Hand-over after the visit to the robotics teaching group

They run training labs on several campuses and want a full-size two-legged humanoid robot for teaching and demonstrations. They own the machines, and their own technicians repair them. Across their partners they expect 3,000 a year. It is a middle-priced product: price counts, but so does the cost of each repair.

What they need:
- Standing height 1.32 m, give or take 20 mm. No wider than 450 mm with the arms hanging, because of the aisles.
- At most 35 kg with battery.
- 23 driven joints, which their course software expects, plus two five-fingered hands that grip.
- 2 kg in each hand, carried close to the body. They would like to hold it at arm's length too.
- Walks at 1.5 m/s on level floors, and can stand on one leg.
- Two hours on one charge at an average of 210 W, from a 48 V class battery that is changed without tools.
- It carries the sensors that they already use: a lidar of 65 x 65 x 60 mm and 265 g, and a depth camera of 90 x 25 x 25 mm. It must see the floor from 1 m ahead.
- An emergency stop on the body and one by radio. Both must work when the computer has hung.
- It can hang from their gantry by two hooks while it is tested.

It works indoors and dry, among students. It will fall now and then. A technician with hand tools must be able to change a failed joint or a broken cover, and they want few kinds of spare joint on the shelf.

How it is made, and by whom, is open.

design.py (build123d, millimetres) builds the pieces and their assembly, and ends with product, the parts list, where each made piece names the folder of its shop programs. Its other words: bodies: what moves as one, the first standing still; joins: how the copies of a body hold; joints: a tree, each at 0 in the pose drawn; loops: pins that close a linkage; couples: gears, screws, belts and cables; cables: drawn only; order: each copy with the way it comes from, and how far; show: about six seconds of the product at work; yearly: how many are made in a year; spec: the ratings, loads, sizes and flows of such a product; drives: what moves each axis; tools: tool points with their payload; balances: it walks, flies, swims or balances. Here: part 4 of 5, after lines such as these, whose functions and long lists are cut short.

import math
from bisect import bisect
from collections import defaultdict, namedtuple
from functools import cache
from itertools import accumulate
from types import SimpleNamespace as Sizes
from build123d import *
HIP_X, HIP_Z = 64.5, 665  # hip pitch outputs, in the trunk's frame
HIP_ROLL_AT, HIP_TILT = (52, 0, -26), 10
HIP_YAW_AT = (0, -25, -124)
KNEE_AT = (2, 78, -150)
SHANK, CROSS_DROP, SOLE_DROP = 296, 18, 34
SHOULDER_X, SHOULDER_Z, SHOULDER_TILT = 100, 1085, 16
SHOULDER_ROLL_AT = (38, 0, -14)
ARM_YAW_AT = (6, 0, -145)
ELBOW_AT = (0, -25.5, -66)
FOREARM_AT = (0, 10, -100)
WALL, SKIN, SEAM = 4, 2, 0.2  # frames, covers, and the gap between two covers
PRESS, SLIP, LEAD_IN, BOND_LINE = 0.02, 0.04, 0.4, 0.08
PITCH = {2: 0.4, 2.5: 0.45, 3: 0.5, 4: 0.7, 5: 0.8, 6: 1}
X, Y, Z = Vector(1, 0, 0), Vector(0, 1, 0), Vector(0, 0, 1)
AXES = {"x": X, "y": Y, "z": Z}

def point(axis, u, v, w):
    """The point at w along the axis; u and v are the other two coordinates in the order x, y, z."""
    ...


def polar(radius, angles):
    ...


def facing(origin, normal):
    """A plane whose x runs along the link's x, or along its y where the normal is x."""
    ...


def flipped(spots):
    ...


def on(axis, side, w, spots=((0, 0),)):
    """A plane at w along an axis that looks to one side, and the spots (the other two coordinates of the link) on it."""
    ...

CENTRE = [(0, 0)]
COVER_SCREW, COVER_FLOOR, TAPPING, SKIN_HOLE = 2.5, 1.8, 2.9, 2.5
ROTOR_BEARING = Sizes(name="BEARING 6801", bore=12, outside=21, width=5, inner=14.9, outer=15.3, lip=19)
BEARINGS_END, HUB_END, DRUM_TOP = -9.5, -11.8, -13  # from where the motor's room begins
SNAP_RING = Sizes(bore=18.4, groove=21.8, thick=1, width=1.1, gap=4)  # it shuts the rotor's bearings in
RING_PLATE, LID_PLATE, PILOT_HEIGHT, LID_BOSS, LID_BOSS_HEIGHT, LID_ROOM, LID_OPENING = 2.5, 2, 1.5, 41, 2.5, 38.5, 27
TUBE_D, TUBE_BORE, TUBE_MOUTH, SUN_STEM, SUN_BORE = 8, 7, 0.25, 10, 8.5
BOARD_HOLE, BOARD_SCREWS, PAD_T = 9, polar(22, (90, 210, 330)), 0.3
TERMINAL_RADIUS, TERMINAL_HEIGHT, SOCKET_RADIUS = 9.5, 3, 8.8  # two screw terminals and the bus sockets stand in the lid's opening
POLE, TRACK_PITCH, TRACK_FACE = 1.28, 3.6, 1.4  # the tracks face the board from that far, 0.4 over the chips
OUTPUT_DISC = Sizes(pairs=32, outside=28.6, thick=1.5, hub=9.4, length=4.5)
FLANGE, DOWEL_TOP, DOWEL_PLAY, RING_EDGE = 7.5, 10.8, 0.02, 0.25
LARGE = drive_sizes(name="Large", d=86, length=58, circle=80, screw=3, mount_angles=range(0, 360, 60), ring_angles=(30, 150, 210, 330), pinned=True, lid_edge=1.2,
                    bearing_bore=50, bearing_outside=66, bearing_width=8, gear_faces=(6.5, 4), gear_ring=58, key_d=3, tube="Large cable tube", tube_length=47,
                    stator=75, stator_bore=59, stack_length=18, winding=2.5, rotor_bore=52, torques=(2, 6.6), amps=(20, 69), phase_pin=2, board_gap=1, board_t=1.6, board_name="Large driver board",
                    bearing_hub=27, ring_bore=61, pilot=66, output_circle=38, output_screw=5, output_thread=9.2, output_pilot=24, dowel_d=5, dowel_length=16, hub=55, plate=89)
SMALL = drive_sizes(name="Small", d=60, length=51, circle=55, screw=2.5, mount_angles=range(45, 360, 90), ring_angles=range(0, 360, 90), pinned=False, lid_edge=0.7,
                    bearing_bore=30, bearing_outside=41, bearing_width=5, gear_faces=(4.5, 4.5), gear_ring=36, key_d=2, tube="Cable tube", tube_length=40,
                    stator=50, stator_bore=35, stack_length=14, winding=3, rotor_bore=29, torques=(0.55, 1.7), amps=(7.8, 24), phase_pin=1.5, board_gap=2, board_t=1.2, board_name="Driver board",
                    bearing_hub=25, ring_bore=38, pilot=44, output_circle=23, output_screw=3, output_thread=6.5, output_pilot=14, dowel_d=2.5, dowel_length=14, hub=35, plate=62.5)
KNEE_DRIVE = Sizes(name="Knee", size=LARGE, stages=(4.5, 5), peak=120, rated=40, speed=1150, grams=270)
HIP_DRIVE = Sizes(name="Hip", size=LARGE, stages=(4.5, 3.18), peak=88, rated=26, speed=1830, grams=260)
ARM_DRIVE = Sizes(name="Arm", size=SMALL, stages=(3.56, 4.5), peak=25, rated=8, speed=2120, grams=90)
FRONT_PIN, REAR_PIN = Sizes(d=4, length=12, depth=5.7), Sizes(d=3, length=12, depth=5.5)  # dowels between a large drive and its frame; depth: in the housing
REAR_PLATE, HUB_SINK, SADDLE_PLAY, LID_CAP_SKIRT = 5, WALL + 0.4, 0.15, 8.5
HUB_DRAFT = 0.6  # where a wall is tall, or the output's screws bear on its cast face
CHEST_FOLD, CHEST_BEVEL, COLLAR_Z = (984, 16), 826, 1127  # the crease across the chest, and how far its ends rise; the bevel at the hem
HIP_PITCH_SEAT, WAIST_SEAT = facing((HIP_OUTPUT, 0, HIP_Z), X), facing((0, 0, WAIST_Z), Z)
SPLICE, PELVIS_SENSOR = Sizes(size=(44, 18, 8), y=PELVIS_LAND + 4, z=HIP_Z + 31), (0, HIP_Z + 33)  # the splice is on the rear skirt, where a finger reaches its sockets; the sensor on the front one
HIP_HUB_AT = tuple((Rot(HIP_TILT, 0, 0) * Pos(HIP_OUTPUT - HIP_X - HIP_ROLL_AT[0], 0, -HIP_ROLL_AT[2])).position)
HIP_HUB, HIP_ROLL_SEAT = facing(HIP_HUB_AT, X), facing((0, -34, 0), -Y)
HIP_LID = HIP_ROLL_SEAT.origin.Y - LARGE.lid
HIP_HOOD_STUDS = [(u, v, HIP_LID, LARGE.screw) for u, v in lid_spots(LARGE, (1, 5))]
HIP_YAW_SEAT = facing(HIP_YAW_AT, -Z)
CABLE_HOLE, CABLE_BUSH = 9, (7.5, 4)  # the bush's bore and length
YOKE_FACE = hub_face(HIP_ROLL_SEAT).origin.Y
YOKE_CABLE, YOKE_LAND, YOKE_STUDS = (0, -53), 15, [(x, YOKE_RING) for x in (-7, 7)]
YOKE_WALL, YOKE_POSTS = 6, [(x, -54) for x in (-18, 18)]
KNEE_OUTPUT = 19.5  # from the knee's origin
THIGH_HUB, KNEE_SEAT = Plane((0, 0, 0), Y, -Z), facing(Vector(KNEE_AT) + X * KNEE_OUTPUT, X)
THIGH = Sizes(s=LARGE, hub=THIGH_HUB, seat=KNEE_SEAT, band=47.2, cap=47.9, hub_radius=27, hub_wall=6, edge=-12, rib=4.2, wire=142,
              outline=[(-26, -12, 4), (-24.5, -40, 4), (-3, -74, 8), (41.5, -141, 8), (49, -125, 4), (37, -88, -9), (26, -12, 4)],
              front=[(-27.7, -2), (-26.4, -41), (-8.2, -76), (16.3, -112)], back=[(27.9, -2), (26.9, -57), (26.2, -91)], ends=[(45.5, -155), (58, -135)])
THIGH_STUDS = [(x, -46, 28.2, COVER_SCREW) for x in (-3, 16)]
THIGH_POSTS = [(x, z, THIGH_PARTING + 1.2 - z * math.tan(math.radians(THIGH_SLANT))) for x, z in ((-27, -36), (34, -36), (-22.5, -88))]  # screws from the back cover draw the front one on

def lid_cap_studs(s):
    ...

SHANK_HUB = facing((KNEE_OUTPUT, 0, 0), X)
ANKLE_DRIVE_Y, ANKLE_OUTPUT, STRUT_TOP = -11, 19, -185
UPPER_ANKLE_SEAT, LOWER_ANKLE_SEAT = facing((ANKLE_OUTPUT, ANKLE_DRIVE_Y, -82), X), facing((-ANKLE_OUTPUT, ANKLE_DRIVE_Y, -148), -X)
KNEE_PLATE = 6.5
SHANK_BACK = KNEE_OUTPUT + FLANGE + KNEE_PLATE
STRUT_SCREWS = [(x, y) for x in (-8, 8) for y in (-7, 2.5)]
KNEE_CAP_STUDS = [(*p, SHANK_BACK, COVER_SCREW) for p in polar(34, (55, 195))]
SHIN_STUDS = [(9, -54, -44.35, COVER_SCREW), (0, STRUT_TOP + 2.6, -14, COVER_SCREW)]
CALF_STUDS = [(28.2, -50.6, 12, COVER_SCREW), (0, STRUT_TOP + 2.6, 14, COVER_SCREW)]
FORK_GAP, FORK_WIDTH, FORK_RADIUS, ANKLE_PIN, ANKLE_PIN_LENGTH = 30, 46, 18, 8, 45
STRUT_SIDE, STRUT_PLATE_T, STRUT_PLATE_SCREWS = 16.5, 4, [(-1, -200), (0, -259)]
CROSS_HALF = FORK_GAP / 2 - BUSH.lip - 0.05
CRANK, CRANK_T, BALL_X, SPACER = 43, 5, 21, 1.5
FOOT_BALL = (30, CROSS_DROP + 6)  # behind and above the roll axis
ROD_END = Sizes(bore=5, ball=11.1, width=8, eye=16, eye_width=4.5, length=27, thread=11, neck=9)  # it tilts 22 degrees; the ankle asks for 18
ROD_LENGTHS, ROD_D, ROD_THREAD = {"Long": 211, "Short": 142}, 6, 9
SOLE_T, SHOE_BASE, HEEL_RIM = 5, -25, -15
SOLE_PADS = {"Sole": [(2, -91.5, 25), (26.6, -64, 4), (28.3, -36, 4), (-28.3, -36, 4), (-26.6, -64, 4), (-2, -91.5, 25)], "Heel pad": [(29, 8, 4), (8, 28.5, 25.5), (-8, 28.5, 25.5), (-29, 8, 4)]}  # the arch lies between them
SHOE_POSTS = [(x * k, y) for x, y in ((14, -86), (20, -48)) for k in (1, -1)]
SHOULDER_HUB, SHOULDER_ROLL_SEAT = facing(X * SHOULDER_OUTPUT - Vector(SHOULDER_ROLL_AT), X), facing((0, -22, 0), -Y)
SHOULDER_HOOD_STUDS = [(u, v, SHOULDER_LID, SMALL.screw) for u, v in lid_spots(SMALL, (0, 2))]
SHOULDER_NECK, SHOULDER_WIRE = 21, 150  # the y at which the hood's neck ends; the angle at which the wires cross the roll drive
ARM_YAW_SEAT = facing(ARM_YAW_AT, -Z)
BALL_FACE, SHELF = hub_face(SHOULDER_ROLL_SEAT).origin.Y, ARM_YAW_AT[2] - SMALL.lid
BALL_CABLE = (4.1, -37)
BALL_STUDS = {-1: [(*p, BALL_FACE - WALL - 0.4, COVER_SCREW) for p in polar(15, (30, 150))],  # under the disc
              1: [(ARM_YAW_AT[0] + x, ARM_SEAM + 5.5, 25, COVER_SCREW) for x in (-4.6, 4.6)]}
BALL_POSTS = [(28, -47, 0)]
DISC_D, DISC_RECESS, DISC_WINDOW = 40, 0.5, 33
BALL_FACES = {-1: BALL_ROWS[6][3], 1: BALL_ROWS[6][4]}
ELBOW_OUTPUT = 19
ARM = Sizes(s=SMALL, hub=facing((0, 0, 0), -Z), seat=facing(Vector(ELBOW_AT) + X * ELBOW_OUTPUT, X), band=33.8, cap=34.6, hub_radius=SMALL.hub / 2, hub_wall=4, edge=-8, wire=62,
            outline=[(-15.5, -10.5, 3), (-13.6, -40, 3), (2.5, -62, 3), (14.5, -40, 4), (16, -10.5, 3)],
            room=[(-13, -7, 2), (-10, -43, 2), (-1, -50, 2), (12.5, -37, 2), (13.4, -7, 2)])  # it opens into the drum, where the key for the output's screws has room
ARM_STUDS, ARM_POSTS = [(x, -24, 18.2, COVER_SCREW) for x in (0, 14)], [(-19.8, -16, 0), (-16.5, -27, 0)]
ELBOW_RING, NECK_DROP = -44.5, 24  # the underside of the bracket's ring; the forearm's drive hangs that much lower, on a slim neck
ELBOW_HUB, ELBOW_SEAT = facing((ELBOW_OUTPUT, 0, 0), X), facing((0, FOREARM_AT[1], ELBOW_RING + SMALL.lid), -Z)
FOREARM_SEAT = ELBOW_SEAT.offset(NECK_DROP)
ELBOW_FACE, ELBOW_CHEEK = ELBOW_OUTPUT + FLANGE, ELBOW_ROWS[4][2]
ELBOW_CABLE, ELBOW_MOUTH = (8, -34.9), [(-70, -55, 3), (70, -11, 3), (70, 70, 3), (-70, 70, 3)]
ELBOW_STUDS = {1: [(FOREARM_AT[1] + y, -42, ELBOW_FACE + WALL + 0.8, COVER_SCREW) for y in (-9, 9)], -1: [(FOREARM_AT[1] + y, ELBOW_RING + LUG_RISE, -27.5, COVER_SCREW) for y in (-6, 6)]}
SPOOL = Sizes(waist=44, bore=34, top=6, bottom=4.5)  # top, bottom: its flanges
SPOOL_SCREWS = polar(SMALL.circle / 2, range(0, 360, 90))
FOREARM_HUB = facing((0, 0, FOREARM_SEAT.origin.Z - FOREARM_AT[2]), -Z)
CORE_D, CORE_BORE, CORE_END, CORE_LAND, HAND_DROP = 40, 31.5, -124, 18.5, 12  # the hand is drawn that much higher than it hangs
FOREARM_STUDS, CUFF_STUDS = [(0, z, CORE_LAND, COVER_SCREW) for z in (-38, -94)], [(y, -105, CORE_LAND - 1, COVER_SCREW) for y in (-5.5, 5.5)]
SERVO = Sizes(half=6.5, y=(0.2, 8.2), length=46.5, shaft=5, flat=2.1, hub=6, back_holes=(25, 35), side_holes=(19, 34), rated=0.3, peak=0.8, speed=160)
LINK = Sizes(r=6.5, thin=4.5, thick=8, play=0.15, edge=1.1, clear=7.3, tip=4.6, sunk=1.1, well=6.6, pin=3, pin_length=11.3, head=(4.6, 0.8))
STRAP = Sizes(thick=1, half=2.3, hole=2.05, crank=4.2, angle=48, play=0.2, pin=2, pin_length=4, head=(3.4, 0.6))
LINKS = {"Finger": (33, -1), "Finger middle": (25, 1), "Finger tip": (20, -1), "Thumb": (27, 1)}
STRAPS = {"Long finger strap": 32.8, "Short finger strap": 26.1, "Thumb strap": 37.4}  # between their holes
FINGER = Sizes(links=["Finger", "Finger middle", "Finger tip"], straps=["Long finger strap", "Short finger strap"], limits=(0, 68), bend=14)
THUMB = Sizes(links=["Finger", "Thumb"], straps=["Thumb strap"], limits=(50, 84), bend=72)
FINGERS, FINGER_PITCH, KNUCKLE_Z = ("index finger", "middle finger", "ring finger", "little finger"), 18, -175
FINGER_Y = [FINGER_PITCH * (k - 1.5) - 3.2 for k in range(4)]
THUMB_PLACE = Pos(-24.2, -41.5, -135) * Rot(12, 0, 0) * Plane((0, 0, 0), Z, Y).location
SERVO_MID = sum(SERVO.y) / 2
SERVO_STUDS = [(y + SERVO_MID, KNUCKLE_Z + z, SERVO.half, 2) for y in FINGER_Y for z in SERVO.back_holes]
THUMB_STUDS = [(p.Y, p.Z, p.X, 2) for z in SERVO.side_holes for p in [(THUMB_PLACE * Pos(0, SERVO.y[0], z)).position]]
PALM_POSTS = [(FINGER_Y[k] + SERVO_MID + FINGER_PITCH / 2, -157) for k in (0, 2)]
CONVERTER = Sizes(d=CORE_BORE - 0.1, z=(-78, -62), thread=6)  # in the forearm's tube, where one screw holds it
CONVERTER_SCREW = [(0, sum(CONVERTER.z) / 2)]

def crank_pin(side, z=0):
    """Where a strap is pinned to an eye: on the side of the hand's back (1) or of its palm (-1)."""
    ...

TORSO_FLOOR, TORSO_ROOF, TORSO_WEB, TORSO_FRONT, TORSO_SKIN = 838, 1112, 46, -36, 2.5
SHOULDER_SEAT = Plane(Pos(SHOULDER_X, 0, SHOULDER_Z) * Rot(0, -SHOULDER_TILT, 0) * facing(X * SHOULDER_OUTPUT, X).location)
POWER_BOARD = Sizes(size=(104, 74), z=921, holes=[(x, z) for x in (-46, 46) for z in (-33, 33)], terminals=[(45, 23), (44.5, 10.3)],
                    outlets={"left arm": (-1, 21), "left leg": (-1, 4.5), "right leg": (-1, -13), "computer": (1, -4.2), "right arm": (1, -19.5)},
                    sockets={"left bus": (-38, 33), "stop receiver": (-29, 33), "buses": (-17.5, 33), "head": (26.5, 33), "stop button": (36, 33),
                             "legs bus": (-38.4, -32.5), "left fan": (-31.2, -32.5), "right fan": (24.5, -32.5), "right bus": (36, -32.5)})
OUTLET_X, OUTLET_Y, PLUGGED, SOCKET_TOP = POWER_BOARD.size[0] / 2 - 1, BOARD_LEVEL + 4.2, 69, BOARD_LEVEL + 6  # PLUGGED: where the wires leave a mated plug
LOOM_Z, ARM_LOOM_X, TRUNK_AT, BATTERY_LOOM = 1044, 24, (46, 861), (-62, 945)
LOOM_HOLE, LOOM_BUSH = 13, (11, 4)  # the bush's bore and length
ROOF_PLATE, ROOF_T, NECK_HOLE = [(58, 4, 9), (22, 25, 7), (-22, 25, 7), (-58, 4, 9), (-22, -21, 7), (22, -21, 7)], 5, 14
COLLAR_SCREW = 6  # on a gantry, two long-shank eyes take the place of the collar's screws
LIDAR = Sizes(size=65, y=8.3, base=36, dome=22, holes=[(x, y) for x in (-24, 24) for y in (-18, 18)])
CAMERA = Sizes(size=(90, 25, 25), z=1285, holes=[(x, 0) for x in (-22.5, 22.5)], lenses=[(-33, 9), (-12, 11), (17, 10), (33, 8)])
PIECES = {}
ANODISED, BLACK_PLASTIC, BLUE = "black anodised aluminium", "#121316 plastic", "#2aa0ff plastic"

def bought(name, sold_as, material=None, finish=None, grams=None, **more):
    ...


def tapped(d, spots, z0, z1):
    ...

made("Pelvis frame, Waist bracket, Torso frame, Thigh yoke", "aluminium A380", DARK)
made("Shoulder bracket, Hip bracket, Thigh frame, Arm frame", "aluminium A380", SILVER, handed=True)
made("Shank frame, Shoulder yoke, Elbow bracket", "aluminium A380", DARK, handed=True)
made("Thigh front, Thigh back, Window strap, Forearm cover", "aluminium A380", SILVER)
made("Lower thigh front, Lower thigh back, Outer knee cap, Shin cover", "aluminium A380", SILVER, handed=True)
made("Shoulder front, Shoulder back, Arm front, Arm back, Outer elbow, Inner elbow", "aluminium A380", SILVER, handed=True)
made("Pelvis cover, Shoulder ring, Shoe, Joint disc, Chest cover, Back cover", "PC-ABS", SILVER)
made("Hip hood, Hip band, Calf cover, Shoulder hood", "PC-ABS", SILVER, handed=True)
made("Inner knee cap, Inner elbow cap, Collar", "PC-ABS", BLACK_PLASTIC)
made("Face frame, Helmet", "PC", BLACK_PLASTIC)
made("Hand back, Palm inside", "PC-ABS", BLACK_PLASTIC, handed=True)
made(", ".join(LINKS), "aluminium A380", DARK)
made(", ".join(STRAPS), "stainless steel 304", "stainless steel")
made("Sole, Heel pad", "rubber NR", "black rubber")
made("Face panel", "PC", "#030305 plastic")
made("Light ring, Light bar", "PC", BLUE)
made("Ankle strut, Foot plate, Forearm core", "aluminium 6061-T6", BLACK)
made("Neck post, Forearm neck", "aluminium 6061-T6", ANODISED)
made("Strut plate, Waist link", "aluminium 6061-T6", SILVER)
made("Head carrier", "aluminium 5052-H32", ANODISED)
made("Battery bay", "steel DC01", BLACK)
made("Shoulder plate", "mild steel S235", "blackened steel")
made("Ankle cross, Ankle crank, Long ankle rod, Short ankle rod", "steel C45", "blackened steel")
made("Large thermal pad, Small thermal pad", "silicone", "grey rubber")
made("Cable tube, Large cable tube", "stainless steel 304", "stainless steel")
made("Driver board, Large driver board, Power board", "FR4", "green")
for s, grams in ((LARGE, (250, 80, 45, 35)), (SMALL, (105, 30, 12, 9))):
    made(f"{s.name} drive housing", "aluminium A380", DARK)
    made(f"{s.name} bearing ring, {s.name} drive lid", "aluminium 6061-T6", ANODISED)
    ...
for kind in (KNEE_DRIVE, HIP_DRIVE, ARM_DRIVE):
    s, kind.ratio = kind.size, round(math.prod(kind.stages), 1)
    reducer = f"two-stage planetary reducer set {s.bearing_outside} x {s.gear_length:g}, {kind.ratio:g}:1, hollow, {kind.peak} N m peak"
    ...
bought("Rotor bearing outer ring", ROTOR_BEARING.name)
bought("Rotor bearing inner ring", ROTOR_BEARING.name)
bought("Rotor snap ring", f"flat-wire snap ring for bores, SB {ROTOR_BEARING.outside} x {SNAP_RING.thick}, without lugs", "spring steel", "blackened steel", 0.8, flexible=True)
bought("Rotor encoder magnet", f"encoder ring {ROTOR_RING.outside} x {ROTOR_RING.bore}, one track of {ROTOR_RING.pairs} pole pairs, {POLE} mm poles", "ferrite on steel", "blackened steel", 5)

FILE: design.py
bought("Output encoder magnet", f"nonius encoder disc {OUTPUT_DISC.outside} x {TUBE_D}, {OUTPUT_DISC.pairs} and {OUTPUT_DISC.pairs - 1} pole pairs, {POLE} mm poles", "ferrite on steel", "blackened steel", 5)
bought("Front housing dowel", f"ISO2338 {FRONT_PIN.d}x{FRONT_PIN.length}")
bought("Rear housing dowel", f"ISO2338 {REAR_PIN.d}x{REAR_PIN.length}")
servo = f"micro worm-gear servo 8 x 13 x {SERVO.length:g}, 12 V 0.6 A, {SERVO.rated:g} N m, {SERVO.peak:g} N m peak, self-locking, RS-485, flatted shaft {SERVO.shaft}"
hole = lambda d, a, b: {"male": False, "d": d, "pitch": PITCH[d], "from": list(a), "to": list(b)}
bought("Finger servo", servo, "aluminium case, coreless motor, steel gears", "aluminium", 13,
       threads=[*(hole(2, (k * SERVO.half, SERVO_MID, z), (k * (SERVO.half - 4), SERVO_MID, z)) for z in SERVO.back_holes for k in (1, -1)), *(hole(2, (0, SERVO.y[0], z), (0, SERVO.y[0] + 4, z)) for z in SERVO.side_holes)])
bought("Finger servo shaft", servo, "steel", "steel", 1.2, threads=[hole(3, *((0, LINK.sunk - LINK.thin + 0.2 + depth, 0) for depth in (0, 5)))])
bought("Finger pin", f"flat-head pin {LINK.pin} x {LINK.pin_length:g}, head {LINK.head[0]:g}, hardened", "steel", "steel", 0.7)
bought("Strap pin", f"flat-head grooved pin {STRAP.pin} x {STRAP.pin_length}, head {STRAP.head[0]:g}", "steel", "steel", 0.15)
bought("Hand converter", "potted round DC-DC converter 31.4 x 16, 36 to 60 V in, 12 V 3 A out, with an RS-485 hub, five keyed servo leads and an M2.5 hole in its side", "aluminium, epoxy", "black plastic", 22,
       threads=[hole(2.5, *((0, CONVERTER.d / 2 - depth, (CONVERTER.z[1] - CONVERTER.z[0]) / 2) for depth in (0, CONVERTER.thread)))])
bought("Rod end eye", "maintenance-free high-misalignment rod end, 22 degrees, female M5, ball bore 5", "steel", "blackened steel", 12.2, threads=tapped(ROD_END.bore, CENTRE, -ROD_END.length, ROD_END.thread - ROD_END.length))
bought("Rod end ball", "maintenance-free high-misalignment rod end, 22 degrees, female M5, ball bore 5", "bearing steel", "chrome", 3.8)
bought("Rod end spacer", f"steel spacer ring 5.2 x 7.5 x {SPACER}", "steel", "zinc steel", 0.3)
bought("Ankle bush", "flanged composite bush 8 x 10 x 7.5, flange 15", "steel, bronze and PTFE", "bronze", 2.4)
bought("Ankle pin", f"ISO2338 {ANKLE_PIN}x{ANKLE_PIN_LENGTH}")
bought("Strut dowel", "ISO2338 4x8")
bought("Cable bush", f"nylon sleeve bush {CABLE_BUSH[0]} x {CABLE_HOLE} x {CABLE_BUSH[1]}", "nylon", "black plastic", 0.1)
bought("Loom bush", f"nylon sleeve bush {LOOM_BUSH[0]} x {LOOM_HOLE} x {LOOM_BUSH[1]}", "nylon", "black plastic", 0.1)
bought("Trunk clamp", "split strain-relief cable clamp, 5.8 cable, 16 hole", "nylon", "black plastic", 0.8)
bought("Leg splice", "potted distribution block 44 x 18 x 8, two circuits in and three out, 60 V 30 A each, with a bus pair and keyed sockets", "polyamide, copper", "black plastic", 14)
bought("Stop button", "latching emergency stop switch, 24 mm head, twist release, normally closed, flange mount", "PA, steel", "red plastic", 18)
bought("Stop receiver", "radio emergency stop receiver 30 x 18 x 8, 12 V 0.5 W, relay contact that opens without a signal, self-adhesive", "ABS, FR4", "black plastic", 8)
bought("Collar spacer", f"aluminium round spacer M{COLLAR_SCREW} x {COLLAR_Z - TORSO_ROOF - ROOF_T}, plain, outside 10", "aluminium", "aluminium", 1.3)
bought("Battery", "quick-release lithium battery pack 13S, 46.8 V, 9 Ah, 421 Wh, with protection board, fuse, thermistor and power button", "PC-ABS case, lithium cells", BLACK_PLASTIC, 2500)
bought("Battery socket", "blade battery connector, 2 poles 60 V 60 A and 4 signal pins", "PBT, copper", "black plastic", 22)
bought("Computer", "8-core single-board computer 100 x 72 with heat sink, Wi-Fi 6, Bluetooth 5.2, audio amplifier, 12 V 25 W", "FR4, aluminium", ANODISED, 190)
bought("Fan", "brushless cooling fan 30 x 30 x 10, 12 V 1 W", "PBT", "black plastic", 8)
bought("Speaker", "loudspeaker 40 x 16, 4 ohm, 5 W", "steel, neodymium, paper", "black plastic", 32)
bought("Lidar", "3D lidar 65 x 65 x 60, 360 x 59 degrees, 12 V 6.5 W, Ethernet", "aluminium, PC", "dark grey paint", 265, threads=tapped(3, LIDAR.holes, 0, -6))
bought("Depth camera", "stereo depth camera 90 x 25 x 25, USB 3, 5 V 3.5 W", "aluminium, glass", "#16171b plastic", 72, threads=tapped(3, CAMERA.holes, 0, 4))
bought("Inertial sensor", "6-axis inertial measurement module 16 x 12 x 3, 3.3 V, serial", "FR4", "black plastic", 2)
bought("Microphone array", "4-microphone array module 52 x 10 x 3, USB, 5 V", "FR4", "black plastic", 4)
bought("Antenna", "ceramic patch antenna 12 x 12 x 4, 2.4 and 5 GHz", "ceramic", "beige plastic", 3)
bought("LED strip", "flexible COB LED strip 2.7 x 400, blue, 12 V 2 W, self-adhesive", "polyimide", BLUE, 2)
bought("LED bar", "LED light bar module 54 x 6 x 2, blue, 12 V 1 W, self-adhesive", "FR4", BLUE, 2)

# ================================================================ where every copy stands, what holds it, and when it goes in
PLACES, BODIES = defaultdict(list), defaultdict(list)
JOINS, JOINTS, COUPLES, DRIVES, LOOPS, TOOLS, CABLES = [], [], [], [], [], [], []
SIDES, FLIP, HALF_TURN = {1: "left", -1: "right"}, Rot(180, 0, 0), Rot(0, 0, 180)


class Place(namedtuple("Place", "body left side base", defaults=(Pos(), 1, Pos()))):
    """A place on a body, as it is on the robot's left; on side -1 it is mirrored. Both sides stand on the base."""

    def __mul__(self, step):
        return self._replace(left=self.left * (step.location if isinstance(step, Plane) else step))

    def on(self, body):
        return self._replace(body=body)

    def point(self, at=(0, 0, 0)):
        x, y, z = (self.left * Pos(at)).position
        return (self.base * Pos(self.side * x, y, z)).position

    def way(self, direction):
        return (self.point(direction) - self.point()).normalized()

    def named(self, name):
        return f"{SIDES[self.side]} {name}"


def listed(vector):
    return [round(v, 6) for v in vector]


def copy(name, place, twin=Pos()):
    """twin: the turn that makes a piece its own mirror image."""
    name = name if name in PIECES else place.named(name.lower()).capitalize()
    location = Plane(place.point(), place.way(X) * place.side, place.way(Z)).location
    PLACES[name].append(location * twin if place.side < 0 else location)
    BODIES[place.body].append(f"{name}-{len(PLACES[name])}")
    return BODIES[place.body][-1]


def put(copies, place, direction=Z, travel=70):
    return {"put": [copies] if isinstance(copies, str) else copies, "from": listed(place.way(direction)), "travel": travel}


def fit(name, place, direction=Z, travel=70, twin=Pos()):
    return put(copy(name, place, twin), place, direction, travel)


def joined(step, how, *others):
    JOINS.extend([name, other, how] for name in step["put"] for other in others)
    return step


def first(step):
    return step["put"][0]


def screws(standard, d, length, place, spots):
    """Screws at spots of a place whose z points out of the work, as a step of the order. A spot may have its own z. Machine screws go in with thread locker."""
    kind = {"ISO10642": "Countersunk screw", "ISO4762": "Cap screw", "THIN": "Thin-head screw", "TAPPING": "Tapping screw"}[standard]
    size = f"{d:g}x{length:g}" if standard == "TAPPING" else f"M{d:g}x{length:g}"
    if standard == "THIN":
        bought(f"{kind} {size}", f"screw {size} with ultra-low head", "steel", "blackened steel", threads=[{**tapped(d, CENTRE, 0, -length)[0], "male": True}])
    else:
        bought(f"{kind} {size}", f"{standard} {size}", finish="blackened steel")
    return put([copy(f"{kind} {size}", place * Pos(*spot)) for spot in spots], place, travel=length + 2)


def screws_on(standard, d, length, place, axis, side, w, spots):
    plane, spots = on(axis, side, w, spots)
    return screws(standard, d, length, place * plane, spots)


def stud_screws(place, axis, side, studs, length):
    plane, spots = on(axis, side, 0, studs)
    d = studs[0][3]
    return screws("TAPPING" if d == TAPPING else "ISO4762", d, length, place * plane, [(*spot, side * stud[2] + COVER_FLOOR) for spot, stud in zip(spots, studs)])


def cover(name, place, axis, side, studs, length, travel=70, twin=Pos()):
    """A cover and its screws."""
    return [fit(name, place, AXES[axis] * side, travel, twin), stud_screws(place, axis, side, studs, length)]


def hinge(name, at, moves, axis, limits=None, angle=0):
    """A hinge at a place, standing at an angle within its limits. Gives the frame of the body that it moves."""
    JOINTS.append(dict(name=name, type="hinge", on=at.body, moves=moves, at=listed(at.point()), axis=listed(at.way(axis) * at.side)))
    if limits:
        JOINTS[-1]["range"] = [round(limit - angle, 2) for limit in limits]
    return (at * Location((0, 0, 0), axis, angle)).on(moves)


def joint_drive(joint, kind, at, out, rating=None):
    """One drive: its housing at a place."""
    s, size, rotor, middle = kind.size, kind.size.name, f"{joint} rotor", f"{joint} first carrier"
    level, spinning = (lambda z: at * Pos(0, 0, z)), (lambda z: at.on(rotor) * Pos(0, 0, z))
    housing, stator = copy(f"{size} drive housing", at), copy(f"{size} stator", level(s.stack))
    races = [[copy("Rotor bearing outer ring", level(z)), copy("Rotor bearing inner ring", spinning(z))] for k in (1, 0) for z in [s.motor + BEARINGS_END + k * ROTOR_BEARING.width]]
    clip = copy("Rotor snap ring", level(s.motor + BEARINGS_END - SNAP_RING.thick))
    shaft, magnets, fast_ring = copy(f"{size} rotor shaft", spinning(s.motor)), copy(f"{size} rotor", spinning(s.stack)), copy("Rotor encoder magnet", spinning(s.tracks))
    tube, slow_ring = (copy(name, out * Pos(0, 0, s.tracks)) for name in (s.tube, "Output encoder magnet"))
    sun, gear, stage, carrier = (copy(f"{kind.name} reducer {part}", place) for part, place in (("sun", spinning(0)), ("ring gear", at), ("first carrier", at.on(middle)), ("output carrier", out)))
    roller = [copy(f"{size} output bearing {part} ring", place * Pos(0, 0, -s.bearing_width)) for part, place in (("outer", at), ("inner", out))]
    clamp, lid, sheet, board = copy(f"{size} bearing ring", at), copy(f"{size} drive lid", at), copy(f"{size} thermal pad", level(s.pad)), copy(s.board_name, level(s.board) * FLIP)
    # The glue is retaining compound; at peak torque the sun's seat bears 4 MPa of its 20, and the ring gear's 1.1. The output's disc pulls off its tube, and then carriers and rotor come out.
    JOINS.extend([[stator, housing, "glue"], [gear, housing, "glue"], [magnets, shaft, "glue"], [fast_ring, shaft, "glue"], [sun, shaft, "glue"], [slow_ring, tube, "press"], [tube, carrier, "press"],
                  [clip, housing, "snap"], [roller[1], carrier, "press"], *([outer, housing, "press"] for outer, _ in races), *([inner, shaft, "press"] for _, inner in races)])
    axis = next(j["axis"] for j in JOINTS if j["name"] == joint)
    JOINTS.extend(dict(name=body, type="hinge", on=at.body, moves=body, at=listed(at.point()), axis=axis) for body in (rotor, middle))
    COUPLES.append(dict(follows=rotor, drive=middle, ratio=kind.stages[0], between=[sun, stage], unit=True))
    COUPLES.append(dict(follows=middle, drive=joint, ratio=kind.stages[1], between=[stage, carrier], unit=True))
    DRIVES.append({"joint": joint, "by": [stator, magnets], "rated": kind.rated, "peak": kind.peak, "speed": kind.speed, **(rating or {})})
    front, rear = (lambda copies: put(copies, at, Z, 55)), (lambda copies: put(copies, at, -Z, 45))
    dowel = joined(fit(f"{size} output dowel", out * Pos(*s.dowel[0], DOWEL_TOP - s.dowel_length), travel=20), "press", carrier)
    steps = [{"put": [housing]}, rear(races[0]), rear(races[1]), rear(clip), rear(stator),
             {"group": f"{joint} rotor", "steps": [{"put": [shaft]}, front(magnets), rear(fast_ring)]}, rear(f"@{joint} rotor"), front(sun), front(gear), front(stage),
             {"group": f"{joint} output", "steps": [{"put": [carrier]}, dowel, rear(tube)]}, front(f"@{joint} output"),
             front(roller), front(clamp), screws("ISO10642", s.screw, 8, level(RING_PLATE), s.ring_screws), rear(slow_ring),
             {"group": f"{joint} lid", "steps": [{"put": [lid]}, front(sheet), front(board), screws("THIN", 2, 4, level(s.board), BOARD_SCREWS)]}, rear(f"@{joint} lid"),
             screws("ISO10642", 2, 6, level(s.lid) * FLIP, s.lid_screws)]
    flange = [fit(f"{size} output flange", out, travel=20)]
    return Sizes(group={"group": f"{joint} drive", "steps": steps}, name=f"@{joint} drive", at=at, out=out, size=s, housing=housing, clamp=clamp, flange=flange)


MOUNT_SCREW, SCREW_LENGTHS = 12, (16, 20, 25)


def front_screws(drive):
    return screws("ISO10642", drive.size.screw, MOUNT_SCREW, drive.at * Pos(0, 0, RING_PLATE + WALL), drive.size.mounts)


def pinned(drive, name, pin, face, spots):
    """A drive's group, with the dowels that stand out of one of its faces."""
    pins = [joined(put([copy(name, face * Pos(u, v, -pin.depth)) for u, v in spots], face, Z, 15), "press", drive.housing)] if spots else []
    return {**drive.group, "steps": drive.group["steps"] + pins}


def front_pinned(drive):
    return pinned(drive, "Front housing dowel", FRONT_PIN, drive.at, drive.size.front_pins)


def into_ring(drive):
    """A drive goes into a frame's ring output first, and is screwed from the output's side."""
    return [front_pinned(drive), put(drive.name, drive.at, -Z, 90), front_screws(drive), *drive.flange]


def onto_ring(drive, plate=REAR_PLATE, moves=()):
    """A drive stands on a frame's ring by its lid. No frame backs its bearing ring, so a large one gets screws in the front mounts too."""
    s = drive.size
    group = pinned(drive, "Rear housing dowel", REAR_PIN, drive.at * Pos(0, 0, s.rear) * FLIP, flipped(s.rear_pins))
    if s is LARGE:
        group["steps"].append(screws("ISO4762", s.screw, 8, drive.at * Pos(0, 0, RING_PLATE), s.mounts))
    return [group, put(drive.name, drive.at, Z, 40), via(screws("ISO10642", s.screw, MOUNT_SCREW, drive.at * Pos(0, 0, s.lid - plate) * FLIP, s.mounts), *moves), *drive.flange]


def onto_output(copies, drive, plate=HUB_SINK, travel=90):
    s = drive.size
    length = next(n for n in SCREW_LENGTHS if n - FLANGE - plate >= s.output_screw)
    return [put(copies, drive.out, Z, travel), screws("ISO10642", s.output_screw, length, drive.out * Pos(0, 0, FLANGE + plate), s.outputs)]


def limb_onto_output(name, link, limb, drive):
    """The screws come in from the channel's open side, and are turned with an angle head."""
    s, slope = limb.s, math.tan(math.radians(HUB_DRAFT))
    length = next(n for n in SCREW_LENGTHS if n - FLANGE - limb.hub_wall >= s.output_screw)
    spots = [(u, v, slope * limb.hub.from_local_coords((u, v, 0)).X) for u, v in s.outputs]
    step = screws("ISO4762", s.output_screw, length, drive.out * Pos(0, 0, FLANGE + limb.hub_wall), spots)
    return [put(copy(name, link), drive.out, Z, 30), via({**step, "travel": length + 0.5}, link.way(-X) * 70)]


def via(step, *moves):
    """The step with further moves, after its first, on the way out."""
    return {"put": step["put"], "path": [listed(Vector(step["from"]) * step["travel"]), *map(listed, moves)]} if moves else step


def built_aside(name, steps, drive, *moves, plate=HUB_SINK):
    """A group is built on the bench, and then goes onto an output."""
    step, fastening = onto_output(f"@{name}", drive, plate, 6 if moves else 120)
    return [{"group": name, "steps": steps}, via(step, *moves), fastening]


def lid_cap(name, drive, twin=Pos()):
    s = drive.size
    return cover(name, drive.at * Pos(0, 0, s.lid) * FLIP, "z", 1, lid_cap_studs(s), 10, 25, twin)


# ---------------------------------------------------------------- wiring
# A loom is its wires: (diameter, colour, place in the bunch, place when they lie side by side). Their lugs, plugs, braided sleeves and slack aren't drawn
# 48 V and return end in M3 ring lugs (5.5 wide) and the RS-485 pair in a 1.2 mm plug (4 wide), which pass the cable tubes one after the other. A bunch fills 43% of a tube at most.
LEG_LOOM = [(2.15, "red", (1.1, 0.4), 1.9), (2.15, "black", (-1.1, 0.4), -0.3), (1.6, "grey", (0, -1.15), -2.2)]  # AWG 14 in ETFE
ARM_LOOM = [(1.6, "red", (0.82, 0.47), 1.65), (1.6, "black", (-0.82, 0.47), 0), (1.6, "grey", (0, -0.95), -1.65)]  # AWG 18
TRUNK = [(d, colour, at, 0) for (d, colour), at in zip([(2.15, "red"), (2.15, "black")] * 2 + [(1.6, "grey")], polar(1.8, (-52, 22, 96, 170, 239)))]  # a pair for each leg
SERVO_LEAD = [(0.6, colour, at, 0) for colour, at in zip(("red", "black", "grey"), polar(0.36, (30, 150, 270)))]  # AWG 30
LUG_HEIGHT = TERMINAL_HEIGHT + 1.2


def pair(d):
    return [(d, "red", (-0.52 * d, 0), 0), (d, "black", (0.52 * d, 0), 0)]


def single(d):
    return [(d, "black", (0, 0), 0)]


Run = namedtuple("Run", "place across corners flat", defaults=(False,))  # on one body


def wire(loom, *runs):
    """The loom bends at three diameters, or at the radius that a corner gives."""
    stations = []
    for place, across, corners, flat in (Run(*run) for run in runs):
        points, across = [place.point(c[:3]) for c in corners], place.way(across)
        legs = [(b - a).normalized() for a, b in zip(points, points[1:])]
        across = (across - legs[0] * across.dot(legs[0])).normalized()
        stations.append((place.body, points[0], legs[0], across, flat))
        for corner, at, before, after in zip(corners[1:], points[1:], legs, legs[1:]):
            angle = before.get_angle(after)
            reach = (*corner, 3 * loom[0][0])[3] * math.tan(math.radians(angle / 2))
            stations.append((place.body, at - before * reach, before, across, flat))
            across = across.rotate(Axis((0, 0, 0), before.cross(after)), angle)
            stations.append((place.body, at + after * reach, after, across, flat))
        stations.append((place.body, points[-1], legs[-1], across, flat))
    for d, colour, (u, v), beside in loom:
        through = [[body, listed(at + (across * beside if flat else across * u + way.cross(across) * v)), listed(way)] for body, at, way, across, flat in stations]
        CABLES.append(dict(d=d, finish=f"{colour} rubber", through=through))


def cable_bush(frame, place, axis, side, face, spot):
    """It lines the hole by which a loom crosses a link's wall."""
    return joined(fit("Cable bush", place * facing(point(axis, *spot, face), AXES[axis] * side), travel=10), "glue", frame)


def plug(drive):
    """From the terminals on a drive's board into its hollow shaft."""
    s = drive.size
    z = s.board - s.board_t - LUG_HEIGHT
    return drive.at, X, [(0, -7, z), (0, 0, z), (0, 0, s.board + 6)]


def back_to_plug(drive):
    place, across, corners = plug(drive)
    return place, across, corners[::-1]


def round_the_lid(drive, loom, angle, *come, swerve=0):
    """Along a drive's housing from the corners given (radius, z), and over its lid to the terminals, toward which its end may swerve."""
    s, lift = drive.size, loom[0][0] / 2 + 0.1
    r, over = s.d / 2 + lift + 0.1, -s.length - lift
    corners = [*((max(radius, r), z) for radius, z in come), (r, over), (LID_OPENING / 2 - 2, over)]
    return Run(drive.at * Rot(0, 0, angle), Y, [*((radius, 0, z) for radius, z in corners), (TERMINAL_RADIUS - 4, swerve, over + 2.8)], True)


WAIST_ANGLE, HIP_ANGLES, LEFT_KNEE = 17, {1: (-10.5, 11, 1), -1: (-7.5, 2, -5)}, 6
ARM_ANGLES = {1: (6, 16, -14, 37, -2), -1: (18, 11, 1, 37, 15)}
ANKLE_PITCH, ANKLE_ROLL = (-50, 30), (-15, 15)


def level_foot(shank):
    x, y, z = (Location(shank).inverse() * Pos(shank.position + Z)).position
    return math.degrees(math.atan2(-y, z)), math.degrees(math.asin(x))


def sole_level(side, knee):
    """In the trunk's frame."""
    pitch, roll, yaw = HIP_ANGLES[side]
    shank = Pos(0, 0, HIP_Z) * Rot(pitch, 0, 0) * Pos(HIP_ROLL_AT) * Rot(-HIP_TILT, -roll, 0) * Pos(HIP_YAW_AT) * Rot(0, 0, yaw) * Pos(KNEE_AT) * Rot(HIP_TILT + knee, 0, 0)
    return (shank * Pos(0, 0, -SHANK) * Rot(level_foot(shank)[0], 0, 0) * Pos(0, 0, -CROSS_DROP)).position.Z - SOLE_DROP


def right_knee(low=10.0, high=45.0):
    for _ in range(30):
        middle = (low + high) / 2
        low, high = (middle, high) if sole_level(-1, middle) < sole_level(1, LEFT_KNEE) else (low, middle)
    return middle


KNEE_ANGLES = {1: LEFT_KNEE, -1: right_knee()}


def ankle_linkage(name, shank, foot, seat, lug, rating):
    """An ankle drive with its crank, and the rod from there to a lug of the foot. Gives the drive, and the steps for the crank and for the rod."""
    at, length, joint = shank * seat, ROD_LENGTHS[name], shank.named(f"{name.lower()} crank")
    ball = foot * facing((lug * BALL_X, *FOOT_BALL), X * lug)
    u, v, w = (at.left.inverse() * ball.left).position
    rise = BALL_X - ANKLE_OUTPUT
    swing = math.degrees(math.acos((CRANK ** 2 + u * u + v * v + (w - rise) ** 2 - length ** 2) / (2 * CRANK * math.hypot(u, v))))
    crank = hinge(joint, at, joint, Z, angle=math.degrees(math.atan2(v, u)) + lug * swing)
    drive = joint_drive(joint, ARM_DRIVE, at, crank * HALF_TURN if shank.side < 0 else crank, rating)
    eye = crank * Pos(CRANK, 0, rise) * FLIP
    top, bottom = eye.left.position, ball.left.position
    rod = shank._replace(body=shank.named(f"{name.lower()} rod"), left=facing(top, top - bottom).location)
    eyes = [copy("Rod end eye", place) for place in (rod, rod * Pos(0, 0, -length) * FLIP)]
    balls = [copy("Rod end ball", place) for place in (eye, ball)]
    JOINTS.append(dict(name=rod.body, type="ball", on=joint, moves=rod.body, at=listed(rod.point()), axis=listed(rod.way(Z))))
    LOOPS.append(dict(between=[rod.body, foot.body], type="ball", at=listed(ball.point()), axis=listed(rod.way(Z))))
    half = ROD_END.width / 2
    spacer = lambda place: copy("Rod end spacer", place * Pos(0, 0, -half - SPACER))
    group = {"group": rod.body, "steps": [{"put": [copy(f"{name} ankle rod", rod)]}, put([eyes[0], balls[0]], rod, Z, 15), put([eyes[1], balls[1]], rod, -Z, 15)]}
    return Sizes(drive=drive, crank=onto_output(copy("Ankle crank", crank * Pos(0, 0, FLANGE), HALF_TURN), drive, CRANK_T, 20),
                 rod=[group, via(put(f"@{rod.body}", rod, Z, 16), shank.way(Y) * 60), put([spacer(eye), spacer(eye * FLIP)], shank, Y, 20), screws("ISO4762", 5, 16, eye, [(0, 0, half + SPACER)]),
                      via(put([spacer(ball), spacer(ball * FLIP)], foot, Z + Y, 15), foot.way(Y) * 40), screws("ISO4762", 5, 20, ball, [(0, 0, half + SPACER)])])


def foot_group(cross, foot):
    plate, block_ = copy("Foot plate", foot), copy("Ankle cross", cross)
    ends = [cross * facing(Vector(at) + axis * k * CROSS_HALF, axis * k) for at, axis in (((0, 0, 0), X), ((0, 0, -CROSS_DROP), Y)) for k in (1, -1)]
    bushes = [joined(fit("Ankle bush", end, travel=10), "press", block_) for end in ends]
    return {"group": foot.body, "steps": [
        {"put": [plate]}, {"group": cross.body, "steps": [{"put": [block_]}, *bushes]}, put(f"@{cross.body}", foot, Z, 40),
        joined(fit("Ankle pin", foot * facing((0, -21, 0), Y), travel=65), "press", plate), fit("Shoe", foot),
        screws_on("TAPPING", TAPPING, 13, foot, "z", -1, SOLE_T - SOLE_DROP, SHOE_POSTS), *(joined(fit(name, foot * Pos(0, 0, -SOLE_DROP), -Z, 20), "glue", plate) for name in SOLE_PADS)]}


def leg(pelvis):
    """Gives the hip pitch drive, which goes into the pelvis, and the steps for all that hangs on it."""
    named, (pitch, roll, yaw) = pelvis.named, HIP_ANGLES[pelvis.side]
    hip = hinge(named("hip pitch"), pelvis * Pos(HIP_X, 0, HIP_Z), named("hip"), X, (-154, 154), pitch) * Pos(HIP_ROLL_AT) * Rot(-HIP_TILT, 0, 0)
    # The hip roll's last 45 degrees are free only while the arm is raised.
    upper = hinge(named("hip roll"), hip, named("upper thigh"), -Y, (-30, 170), roll)
    thigh = hinge(named("hip yaw"), upper * Pos(HIP_YAW_AT), named("thigh"), Z, (-158, 158), yaw)
    shank = hinge(named("knee"), thigh * Pos(KNEE_AT) * Rot(HIP_TILT, 0, 0), named("shank"), X, (0, 165), KNEE_ANGLES[pelvis.side])
    toe, lean = level_foot(shank.left)
    cross = hinge(named("ankle pitch"), shank * Pos(0, 0, -SHANK), named("ankle cross"), X, ANKLE_PITCH, toe)
    foot = hinge(named("ankle roll"), cross * Pos(0, 0, -CROSS_DROP), named("foot"), Y, ANKLE_ROLL, lean)
    pitcher = joint_drive(named("hip pitch"), HIP_DRIVE, pelvis * HIP_PITCH_SEAT, hip * HIP_HUB)
    roller = joint_drive(named("hip roll"), KNEE_DRIVE, hip * HIP_ROLL_SEAT, upper * HIP_ROLL_SEAT)
    turner = joint_drive(named("hip yaw"), HIP_DRIVE, upper * HIP_YAW_SEAT, thigh * THIGH_HUB)
    knee = joint_drive(named("knee"), KNEE_DRIVE, thigh * KNEE_SEAT, shank * SHANK_HUB)
    # both ankle drives carry each of the ankle's axes, over levers of 30 and 21 against the cranks' 43
    rods = [ankle_linkage("Long", shank, foot, UPPER_ANKLE_SEAT, 1, {"joint": named("ankle pitch"), "with": named("ankle roll"), "rated": 11, "peak": 34, "speed": 2120}),
            ankle_linkage("Short", shank, foot, LOWER_ANKLE_SEAT, -1, {"joint": named("ankle roll"), "with": named("ankle pitch"), "rated": 7.8, "peak": 24, "speed": 2120})]

    hood, yoke, strut = copy("Hip hood", hip), copy("Thigh yoke", upper), copy("Ankle strut", shank)
    sides = {k: shank * Plane((k * STRUT_SIDE + (k < 0) * -STRUT_PLATE_T, 0, 0), Y, X) for k in (1, -1)}
    plates = [step for k, side in sides.items() for step in (fit("Strut plate", side, Z * k, 15, Pos(0, 0, STRUT_PLATE_T) * Rot(0, 180, 0)), screws_on("ISO10642", 3, 8, shank, "x", k, k * (STRUT_SIDE + STRUT_PLATE_T), STRUT_PLATE_SCREWS))]
    shank_steps = [{"put": [strut]}, joined(fit("Strut dowel", shank * Pos(0, 0, STRUT_TOP - 4.5), travel=10), "press", strut), *plates, fit("Shank frame", shank, Z, 20),
                   via(screws_on("ISO10642", 4, 12, shank, "z", 1, STRUT_TOP + 5.2, STRUT_SCREWS), shank.way(Z) * 10, shank.way(-X) * 50),
                   *into_ring(rods[0].drive), *rods[0].crank, *onto_ring(rods[1].drive, WALL), *rods[1].crank,
                   foot_group(cross, foot), put(f"@{foot.body}", shank, -Z, 60), joined(fit("Ankle pin", shank * facing((-ANKLE_PIN_LENGTH / 2, 0, -SHANK), X), travel=50), "press", strut),
                   *rods[1].rod, *rods[0].rod]
    bench = [{"put": [yoke]}, cable_bush(yoke, upper, "y", -1, YOKE_FACE, YOKE_CABLE), *onto_ring(turner), *limb_onto_output("Thigh frame", thigh, THIGH, turner), *into_ring(knee),
             *(joined(fit("Window strap", upper * Pos(0, HIP_YAW_AT[1]) * turn, X, 10, HALF_TURN), "glue", turner.housing) for turn in (Pos(), HALF_TURN)),
             *limb_covers("Lower thigh", thigh, THIGH_STUDS, THIGH_POSTS, back=Y + Z * 0.8),
             {"group": shank.body, "steps": shank_steps}, *onto_output(f"@{shank.body}", knee, KNEE_PLATE, 110), *lid_cap("Inner knee cap", knee), *cover("Outer knee cap", shank, "x", 1, KNEE_CAP_STUDS, 6, 20),
             *cover("Shin cover", shank, "y", -1, SHIN_STUDS, 6), *cover("Calf cover", shank, "y", 1, CALF_STUDS, 6)]
    steps = [*onto_output(copy("Hip bracket", hip), pitcher, travel=30), *into_ring(roller), put(hood, hip, Y, 80), stud_screws(hip, "y", 1, HIP_HOOD_STUDS, 10), joined(fit("Hip band", hip, -Y, 60), "glue", hood),
             *built_aside(named("leg"), bench, roller, plate=YOKE_WALL + 0.4), fit("Thigh front", upper, -Y), {**screws_on("TAPPING", TAPPING, 16, upper, "y", 1, YOKE_FACE, YOKE_POSTS), "travel": 100},
             *cover("Thigh back", upper, "y", 1, [(u, v, YOKE_LAND, COVER_SCREW) for u, v in YOKE_STUDS], 8)]

    (x, y, z), reach, low = HIP_HUB_AT, HIP_LID + 3.8, SPLICE.z - SPLICE.size[1] / 2
    wire(LEG_LOOM, Run(pelvis, X, [(15, SPLICE.y, low), (15, SPLICE.y, low - 13), (1.5, SPLICE.y - 1, HIP_Z - 3), (1.5, 36, HIP_Z - 3)]), Run(pelvis, Z, [(1.5, 26, HIP_Z - 2), (1.5, 12, HIP_Z), (4.6, 6, HIP_Z)], True))
    wire(LEG_LOOM, plug(pitcher), (hip, Z, [(x + 3, y, z), (-38, y, z), (-38, y + 8, z)]), Run(hip, (z, 0, 38), [(-38, 16, z), (-38, reach, z), (-9, reach, 7), (-4.4, reach - 2.8, 3.4)], True))
    outside, z = YOKE_FACE - YOKE_WALL - 4, YOKE_CABLE[1]
    wire(LEG_LOOM, plug(roller), (upper, X, [(0, -38, 0), (0, outside, 0), (0, outside, z), (0, -31, z), (0, -31, -67.5)]))
    wire(LEG_LOOM, plug(turner), (thigh, Y, [(0, 0, -4), (0, 0, -20.5), (-16, 0, -24), (-16, 6, -52), (-15.5, 12, -72)]), round_the_lid(knee, LEG_LOOM, THIGH.wire, (68, -35.5), (0, -35.5)))
    back, (_, y, upper_z), lower_z = SHANK_BACK + 1.2, UPPER_ANKLE_SEAT.origin, LOWER_ANKLE_SEAT.origin.Z
    across, groove = (0, -upper_z, y), lambda share: (back, y * share, upper_z * share)
    wire(LEG_LOOM, plug(knee), (shank, across, [(KNEE_OUTPUT + 3, 0, 0), groove(0), groove(0.085)]), Run(shank, across, [groove(0.16), groove(0.84)], True),
         (shank, across, [groove(0.915), groove(1), (ANKLE_OUTPUT + 3, y, upper_z)]), back_to_plug(rods[0].drive))
    wire(LEG_LOOM, (shank, Y, [(-30.4, y, upper_z - 5), (-34.3, y, upper_z - 11), (-34.3, y, upper_z - 16)]), (shank, Y, [(-34.3, y, lower_z + 10), (-34.3, y, lower_z), (-ANKLE_OUTPUT - 3, y, lower_z)]), back_to_plug(rods[1].drive))
    return pitcher, steps


def post_screws(place, posts):
    return stud_screws(place, "y", 1, [(*post, TAPPING) for post in posts], 9.5)


def limb_covers(name, link, studs, posts, back=Y, front=-Y):
    """back, front: the ways by which the covers pass over the drum."""
    return [fit(f"{name} back", link, back, 70), stud_screws(link, "y", 1, studs, 6), fit(f"{name} front", link, front, 70), post_screws(link, posts)]


def next_bend(bend, length, strap):
    """The bend of a link's far joint, which a strap gives it for the bend of its near one."""
    held = (Rot(0, -bend, 0) * Pos(point("y", *crank_pin(1), 0))).position + Z * length
    corner = math.degrees(math.acos((held.length ** 2 + STRAP.crank ** 2 - strap ** 2) / (2 * held.length * STRAP.crank)))
    return 180 - STRAP.angle + math.degrees(math.atan2(held.X, held.Z)) - corner


def digit(name, place, kind):
    """Gives the group of a servo with the links and straps that it moves."""
    link, bend = hinge(name, place, f"{name} link 1", Y, kind.limits, kind.bend), kind.bend
    case, shaft = copy("Finger servo", place), copy("Finger servo shaft", link)
    DRIVES.append(dict(joint=name, by=[case, shaft], rated=SERVO.rated, peak=SERVO.peak, speed=SERVO.speed))
    headed = lambda pin, at, spot, side, w, into: joined(fit(pin, at * facing(point("y", *spot, w), Y * side), travel=14), "press", into)
    chain, piece = [(place, case)], fit(kind.links[0], link, -Y, 10)
    steps, straps = [{"put": [case, shaft]}, piece, screws_on("THIN", 3, 4, link, "y", -1, LINK.sunk - LINK.thin, CENTRE)], []
    for k, (before, after, strap) in enumerate(zip(kind.links, kind.links[1:], kind.straps), 2):
        chain.append((link, first(piece)))
        length, side, (held, holder) = LINKS[before][0], LINKS[after][1], chain[-2]
        bend = next_bend(bend, length, STRAPS[strap])
        link = hinge(f"{name} joint {k}", link * Pos(0, side * LINK.play, -length), f"{name} link {k}", Y, angle=bend)
        piece = fit(after, link, Y * side, 12)
        (thin, _), (bearer, thick) = (chain[-1], (link, first(piece)))[::side]
        steps += [piece, headed("Finger pin", thin.on(bearer.body), (0, -length * (side > 0)), -1, LINK.sunk - LINK.thin - 0.1, thick)]
        start, level = crank_pin(1, -LINKS[kind.links[0]][0] * (side < 0)), SERVO.y[1] + STRAP.play if side > 0 else -LINK.thin - STRAP.play - STRAP.thick
        at, end = held * Pos(point("y", *start, level)), point("y", *crank_pin(-1), 0)
        x, _, z = (at.left.inverse() * link.left * Pos(end)).position
        tie = hinge(f"{name} strap {k}", at, f"{name} strap {k}", Y, angle=math.degrees(math.atan2(-x, -z)))
        LOOPS.append(dict(between=[tie.body, link.body], at=listed(tie.point((0, 0, -STRAPS[strap]))), axis=listed(tie.way(Y))))
        head = (side > 0) * STRAP.thick + side * 0.1
        straps += [fit(strap, tie * Pos(0, STRAP.thick) * Rot(90, 0, 0), Z * -side, 8), headed("Strap pin", tie.on(held.body), (0, 0), side, head, holder),
                   headed("Strap pin", tie.on(link.body), (0, -STRAPS[strap]), side, head, first(piece))]
    return {"group": name, "steps": steps + straps}

def hand(forearm, twister):
    """Each half is built with its digits, and the two close on the wrist."""
    named, back, palm = forearm.named, copy("Hand back", forearm), copy("Palm inside", forearm)
    places, thumb = [forearm * Pos(0, y, KNUCKLE_Z) for y in FINGER_Y], forearm * THUMB_PLACE
    fingers = [digit(named(finger), place, FINGER) for finger, place in zip(FINGERS, places)]
    halves = [{"group": named("hand"), "steps": [{"put": [back]}, *(step for built in fingers for step in (built, put(f"@{built['group']}", forearm, -X, 45))), stud_screws(forearm, "x", 1, SERVO_STUDS, 5)]},
              {"group": named("palm"), "steps": [{"put": [palm]}, digit(named("thumb"), thumb, THUMB), put(f"@{named('thumb')}", thumb, -Z, 50), stud_screws(forearm, "x", -1, THUMB_STUDS, 5)]}]
    cuff = lambda side: [(u, v, side * w, d) for u, v, w, d in CUFF_STUDS]
    # The payload lies on the palm or hangs in the hooked fingers, close to the body; 2 kg asks 0.2 N m of each finger's servo.
    TOOLS.append(dict(on=back, at=listed(forearm.point((-15, 0, -150))), payload_kg=2))
    low, high = (z + HAND_DROP for z in CONVERTER.z)
    wire(ARM_LOOM, plug(twister), (forearm, X, [(0, 0, high + 30), (0, 0, high)]))
    tail = SERVO.length - SERVO.half
    for y in (y + SERVO_MID for y in FINGER_Y):
        wire(SERVO_LEAD, (forearm, X, [(2, y / 4, low), (2, y / 4, -116), (0, y, KNUCKLE_Z + tail + 7), (0, y, KNUCKLE_Z + tail)]))
    ends = [tuple((THUMB_PLACE * Pos(0, y, tail + beyond_tail)).position) for y, beyond_tail in ((13, 7), (SERVO.y[1] - 1.2, 2.4), (SERVO.y[1] - 1.2, 0))]
    wire(SERVO_LEAD, (forearm, Y, [(-5, 4, low), (-5, 4, -116), *((*p, 2) for p in ends)]))
    return [*(step for side, half in zip((1, -1), halves) for step in (half, put(f"@{half['group']}", forearm, X * side, 80), stud_screws(forearm, "x", side, cuff(side), 5))),
            stud_screws(forearm, "x", -1, [(u, v, 0, TAPPING) for u, v in PALM_POSTS], 9.5)]


def disc(place, cover_step):
    return joined(fit("Joint disc", place * Pos(0, 0, BOND_LINE), travel=10), "glue", first(cover_step))


def arm(torso):
    """Gives the shoulder pitch drive, which stands on the torso's frame, and the steps for all that hangs on it."""
    named, (pitch, roll, yaw, bend, twist) = torso.named, ARM_ANGLES[torso.side]
    shoulder = hinge(named("shoulder pitch"), torso * Pos(SHOULDER_X, 0, SHOULDER_Z) * Rot(0, -SHOULDER_TILT, 0), named("shoulder"), X, (-177, 153), pitch) * Pos(SHOULDER_ROLL_AT)
    # The roll runs through its whole range inside the shoulder. With the arm hanging, the chest is in its way beyond -8 degrees; with the arm raised forward, it crosses in front.
    ball = hinge(named("shoulder roll"), shoulder * Rot(0, SHOULDER_TILT, 0), named("shoulder ball"), -Y, (-91, 129), roll)
    upper = hinge(named("shoulder yaw"), ball * Pos(ARM_YAW_AT), named("upper arm"), Z, (-150, 150), yaw)
    elbow = hinge(named("elbow"), upper * Pos(ELBOW_AT), named("elbow link"), -X, (-30, 150), bend)
    forearm = hinge(named("forearm roll"), elbow * Pos(FOREARM_AT), named("forearm"), Z, (-113, 113), twist)
    pitcher = joint_drive(named("shoulder pitch"), ARM_DRIVE, torso * SHOULDER_SEAT, shoulder * SHOULDER_HUB)
    roller = joint_drive(named("shoulder roll"), ARM_DRIVE, shoulder * SHOULDER_ROLL_SEAT, ball * SHOULDER_ROLL_SEAT)
    turner = joint_drive(named("shoulder yaw"), ARM_DRIVE, ball * ARM_YAW_SEAT, upper * ARM.hub)
    bender = joint_drive(named("elbow"), ARM_DRIVE, upper * ARM.seat, elbow * ELBOW_HUB)
    twister = joint_drive(named("forearm roll"), ARM_DRIVE, elbow * FOREARM_SEAT * Rot(0, 0, 45), forearm * FOREARM_HUB)

    halves = {side: cover(name, ball, "y", side, BALL_STUDS[side], length) for name, side, length in (("Shoulder front", -1, 5), ("Shoulder back", 1, 8))}
    cheek = cover("Outer elbow", elbow, "x", 1, ELBOW_STUDS[1], 6)
    yoke, bracket, core = copy("Shoulder yoke", ball), copy("Elbow bracket", elbow), copy("Forearm core", forearm)
    spool, below = elbow * Pos(0, FOREARM_AT[1], ELBOW_RING - NECK_DROP), named("forearm drive on its neck")
    lower_screws = [via({**screws("ISO4762", SMALL.screw, 10, spool * Pos(0, 0, SPOOL.bottom), [spot]), "travel": 10.3}, spool.way(spot) * 20) for spot in SPOOL_SCREWS]
    on_neck = [{"group": below, "steps": [twister.group, {"put": [twister.name]}, fit("Forearm neck", spool, travel=10), *lower_screws, *twister.flange]},
               put(f"@{below}", elbow, -Z, 40), screws("ISO10642", SMALL.screw, MOUNT_SCREW, spool * Pos(0, 0, NECK_DROP + REAR_PLATE), SMALL.mounts)]
    bench = [{"put": [yoke]}, cable_bush(yoke, ball, "y", -1, BALL_FACE, BALL_CABLE), *onto_ring(turner), *limb_onto_output("Arm frame", upper, ARM, turner), *into_ring(bender),
             *limb_covers("Arm", upper, ARM_STUDS, ARM_POSTS, front=Z * 0.4 - Y),
             *built_aside(elbow.body, [{"put": [bracket]}, cable_bush(bracket, elbow, "x", 1, ELBOW_FACE, ELBOW_CABLE), *on_neck], bender),
             *lid_cap("Inner elbow cap", bender, Rot(0, 0, 90)), *onto_output(core, twister, WALL, 30), fit("Hand converter", forearm * Pos(0, 0, CONVERTER.z[0]), -Z, 70), screws_on("ISO4762", 2.5, 8, forearm, "y", 1, CORE_LAND, CONVERTER_SCREW),
             *cheek, disc(elbow * facing(X * (ELBOW_CHEEK - DISC_RECESS), X), cheek[0]), *cover("Inner elbow", elbow, "x", -1, ELBOW_STUDS[-1], 8, 40),
             *(step for turn in (Pos(), HALF_TURN) for step in cover("Forearm cover", forearm * turn, "x", 1, FOREARM_STUDS, 5, 40, HALF_TURN)), *hand(forearm * Pos(0, 0, -HAND_DROP), twister)]
    steps = [joined(fit("Shoulder ring", pitcher.at, travel=25), "glue", pitcher.clamp), *onto_output(copy("Shoulder bracket", shoulder), pitcher, travel=30), *into_ring(roller),
             *built_aside(named("arm"), bench, roller, ball.way(X) * 200), *cover("Shoulder hood", shoulder, "y", 1, SHOULDER_HOOD_STUDS, 10),
             *(step for side, half in halves.items() for step in (*half, disc(ball * facing(Y * (BALL_FACES[side] - side * DISC_RECESS), Y * side), half[0]))), post_screws(ball, BALL_POSTS)]

    x, lid, (_, z), out = ARM_LOOM_X, SHOULDER_SEAT.offset(SMALL.lid), POWER_BOARD.outlets[named("arm")], PLUGGED + 7
    wire(ARM_LOOM, (torso, Z, [(OUTLET_X, OUTLET_Y, POWER_BOARD.z + z), (out, OUTLET_Y, POWER_BOARD.z + z), (out - 3, OUTLET_Y, 1018), (60, OUTLET_Y, LOOM_Z), (x, OUTLET_Y, LOOM_Z), (x, 8, LOOM_Z),
                               tuple(lid.from_local_coords((7, 0, -26))), tuple(lid.from_local_coords((7, 0, -1)))]))
    x, _, z = SHOULDER_HUB.origin
    wire(ARM_LOOM, plug(pitcher), (shoulder, Z, [(x + 3, 0, z), (-29, 0, z), (-29, 7, z)]), round_the_lid(roller, ARM_LOOM, SHOULDER_WIRE, (0, -39)))
    (x, z), outside = BALL_CABLE, BALL_FACE - WALL - 2.2
    wire(ARM_LOOM, plug(roller), (ball, X, [(0, -25, 0), (0, outside, 0), (x, outside, -10), (x, outside, z - 1.8), (x, -14, z - 1.8), (x, -12, SHELF + 12), (1, -3, SHELF + 1)]))
    wire(ARM_LOOM, plug(turner), (upper, Y, [(0, 0, -4), (0, 0, -17), (2, -1.5, -23)]), round_the_lid(bender, ARM_LOOM, ARM.wire, (40, -17), (0, -17), swerve=-1.5))
    (y, z), outside = ELBOW_CABLE, ELBOW_FACE + WALL + 2.1
    wire(ARM_LOOM, plug(bender), (elbow, Y, [(ELBOW_OUTPUT + 3, 0, 0), (outside, 0, 0), (outside, y, -10), (outside, y, z - 1.8), (8, y, z - 1.8), (4, y - 3, ELBOW_RING - NECK_DROP + 2)]))
    return pitcher, steps


def on_power_board(x, z, y):
    return -x, y, POWER_BOARD.z + z


def from_socket(name):
    """The first two corners of a lead that rises from an upright socket."""
    return [on_power_board(*POWER_BOARD.sockets[name], y) for y in (SOCKET_TOP, SOCKET_TOP + 4)]
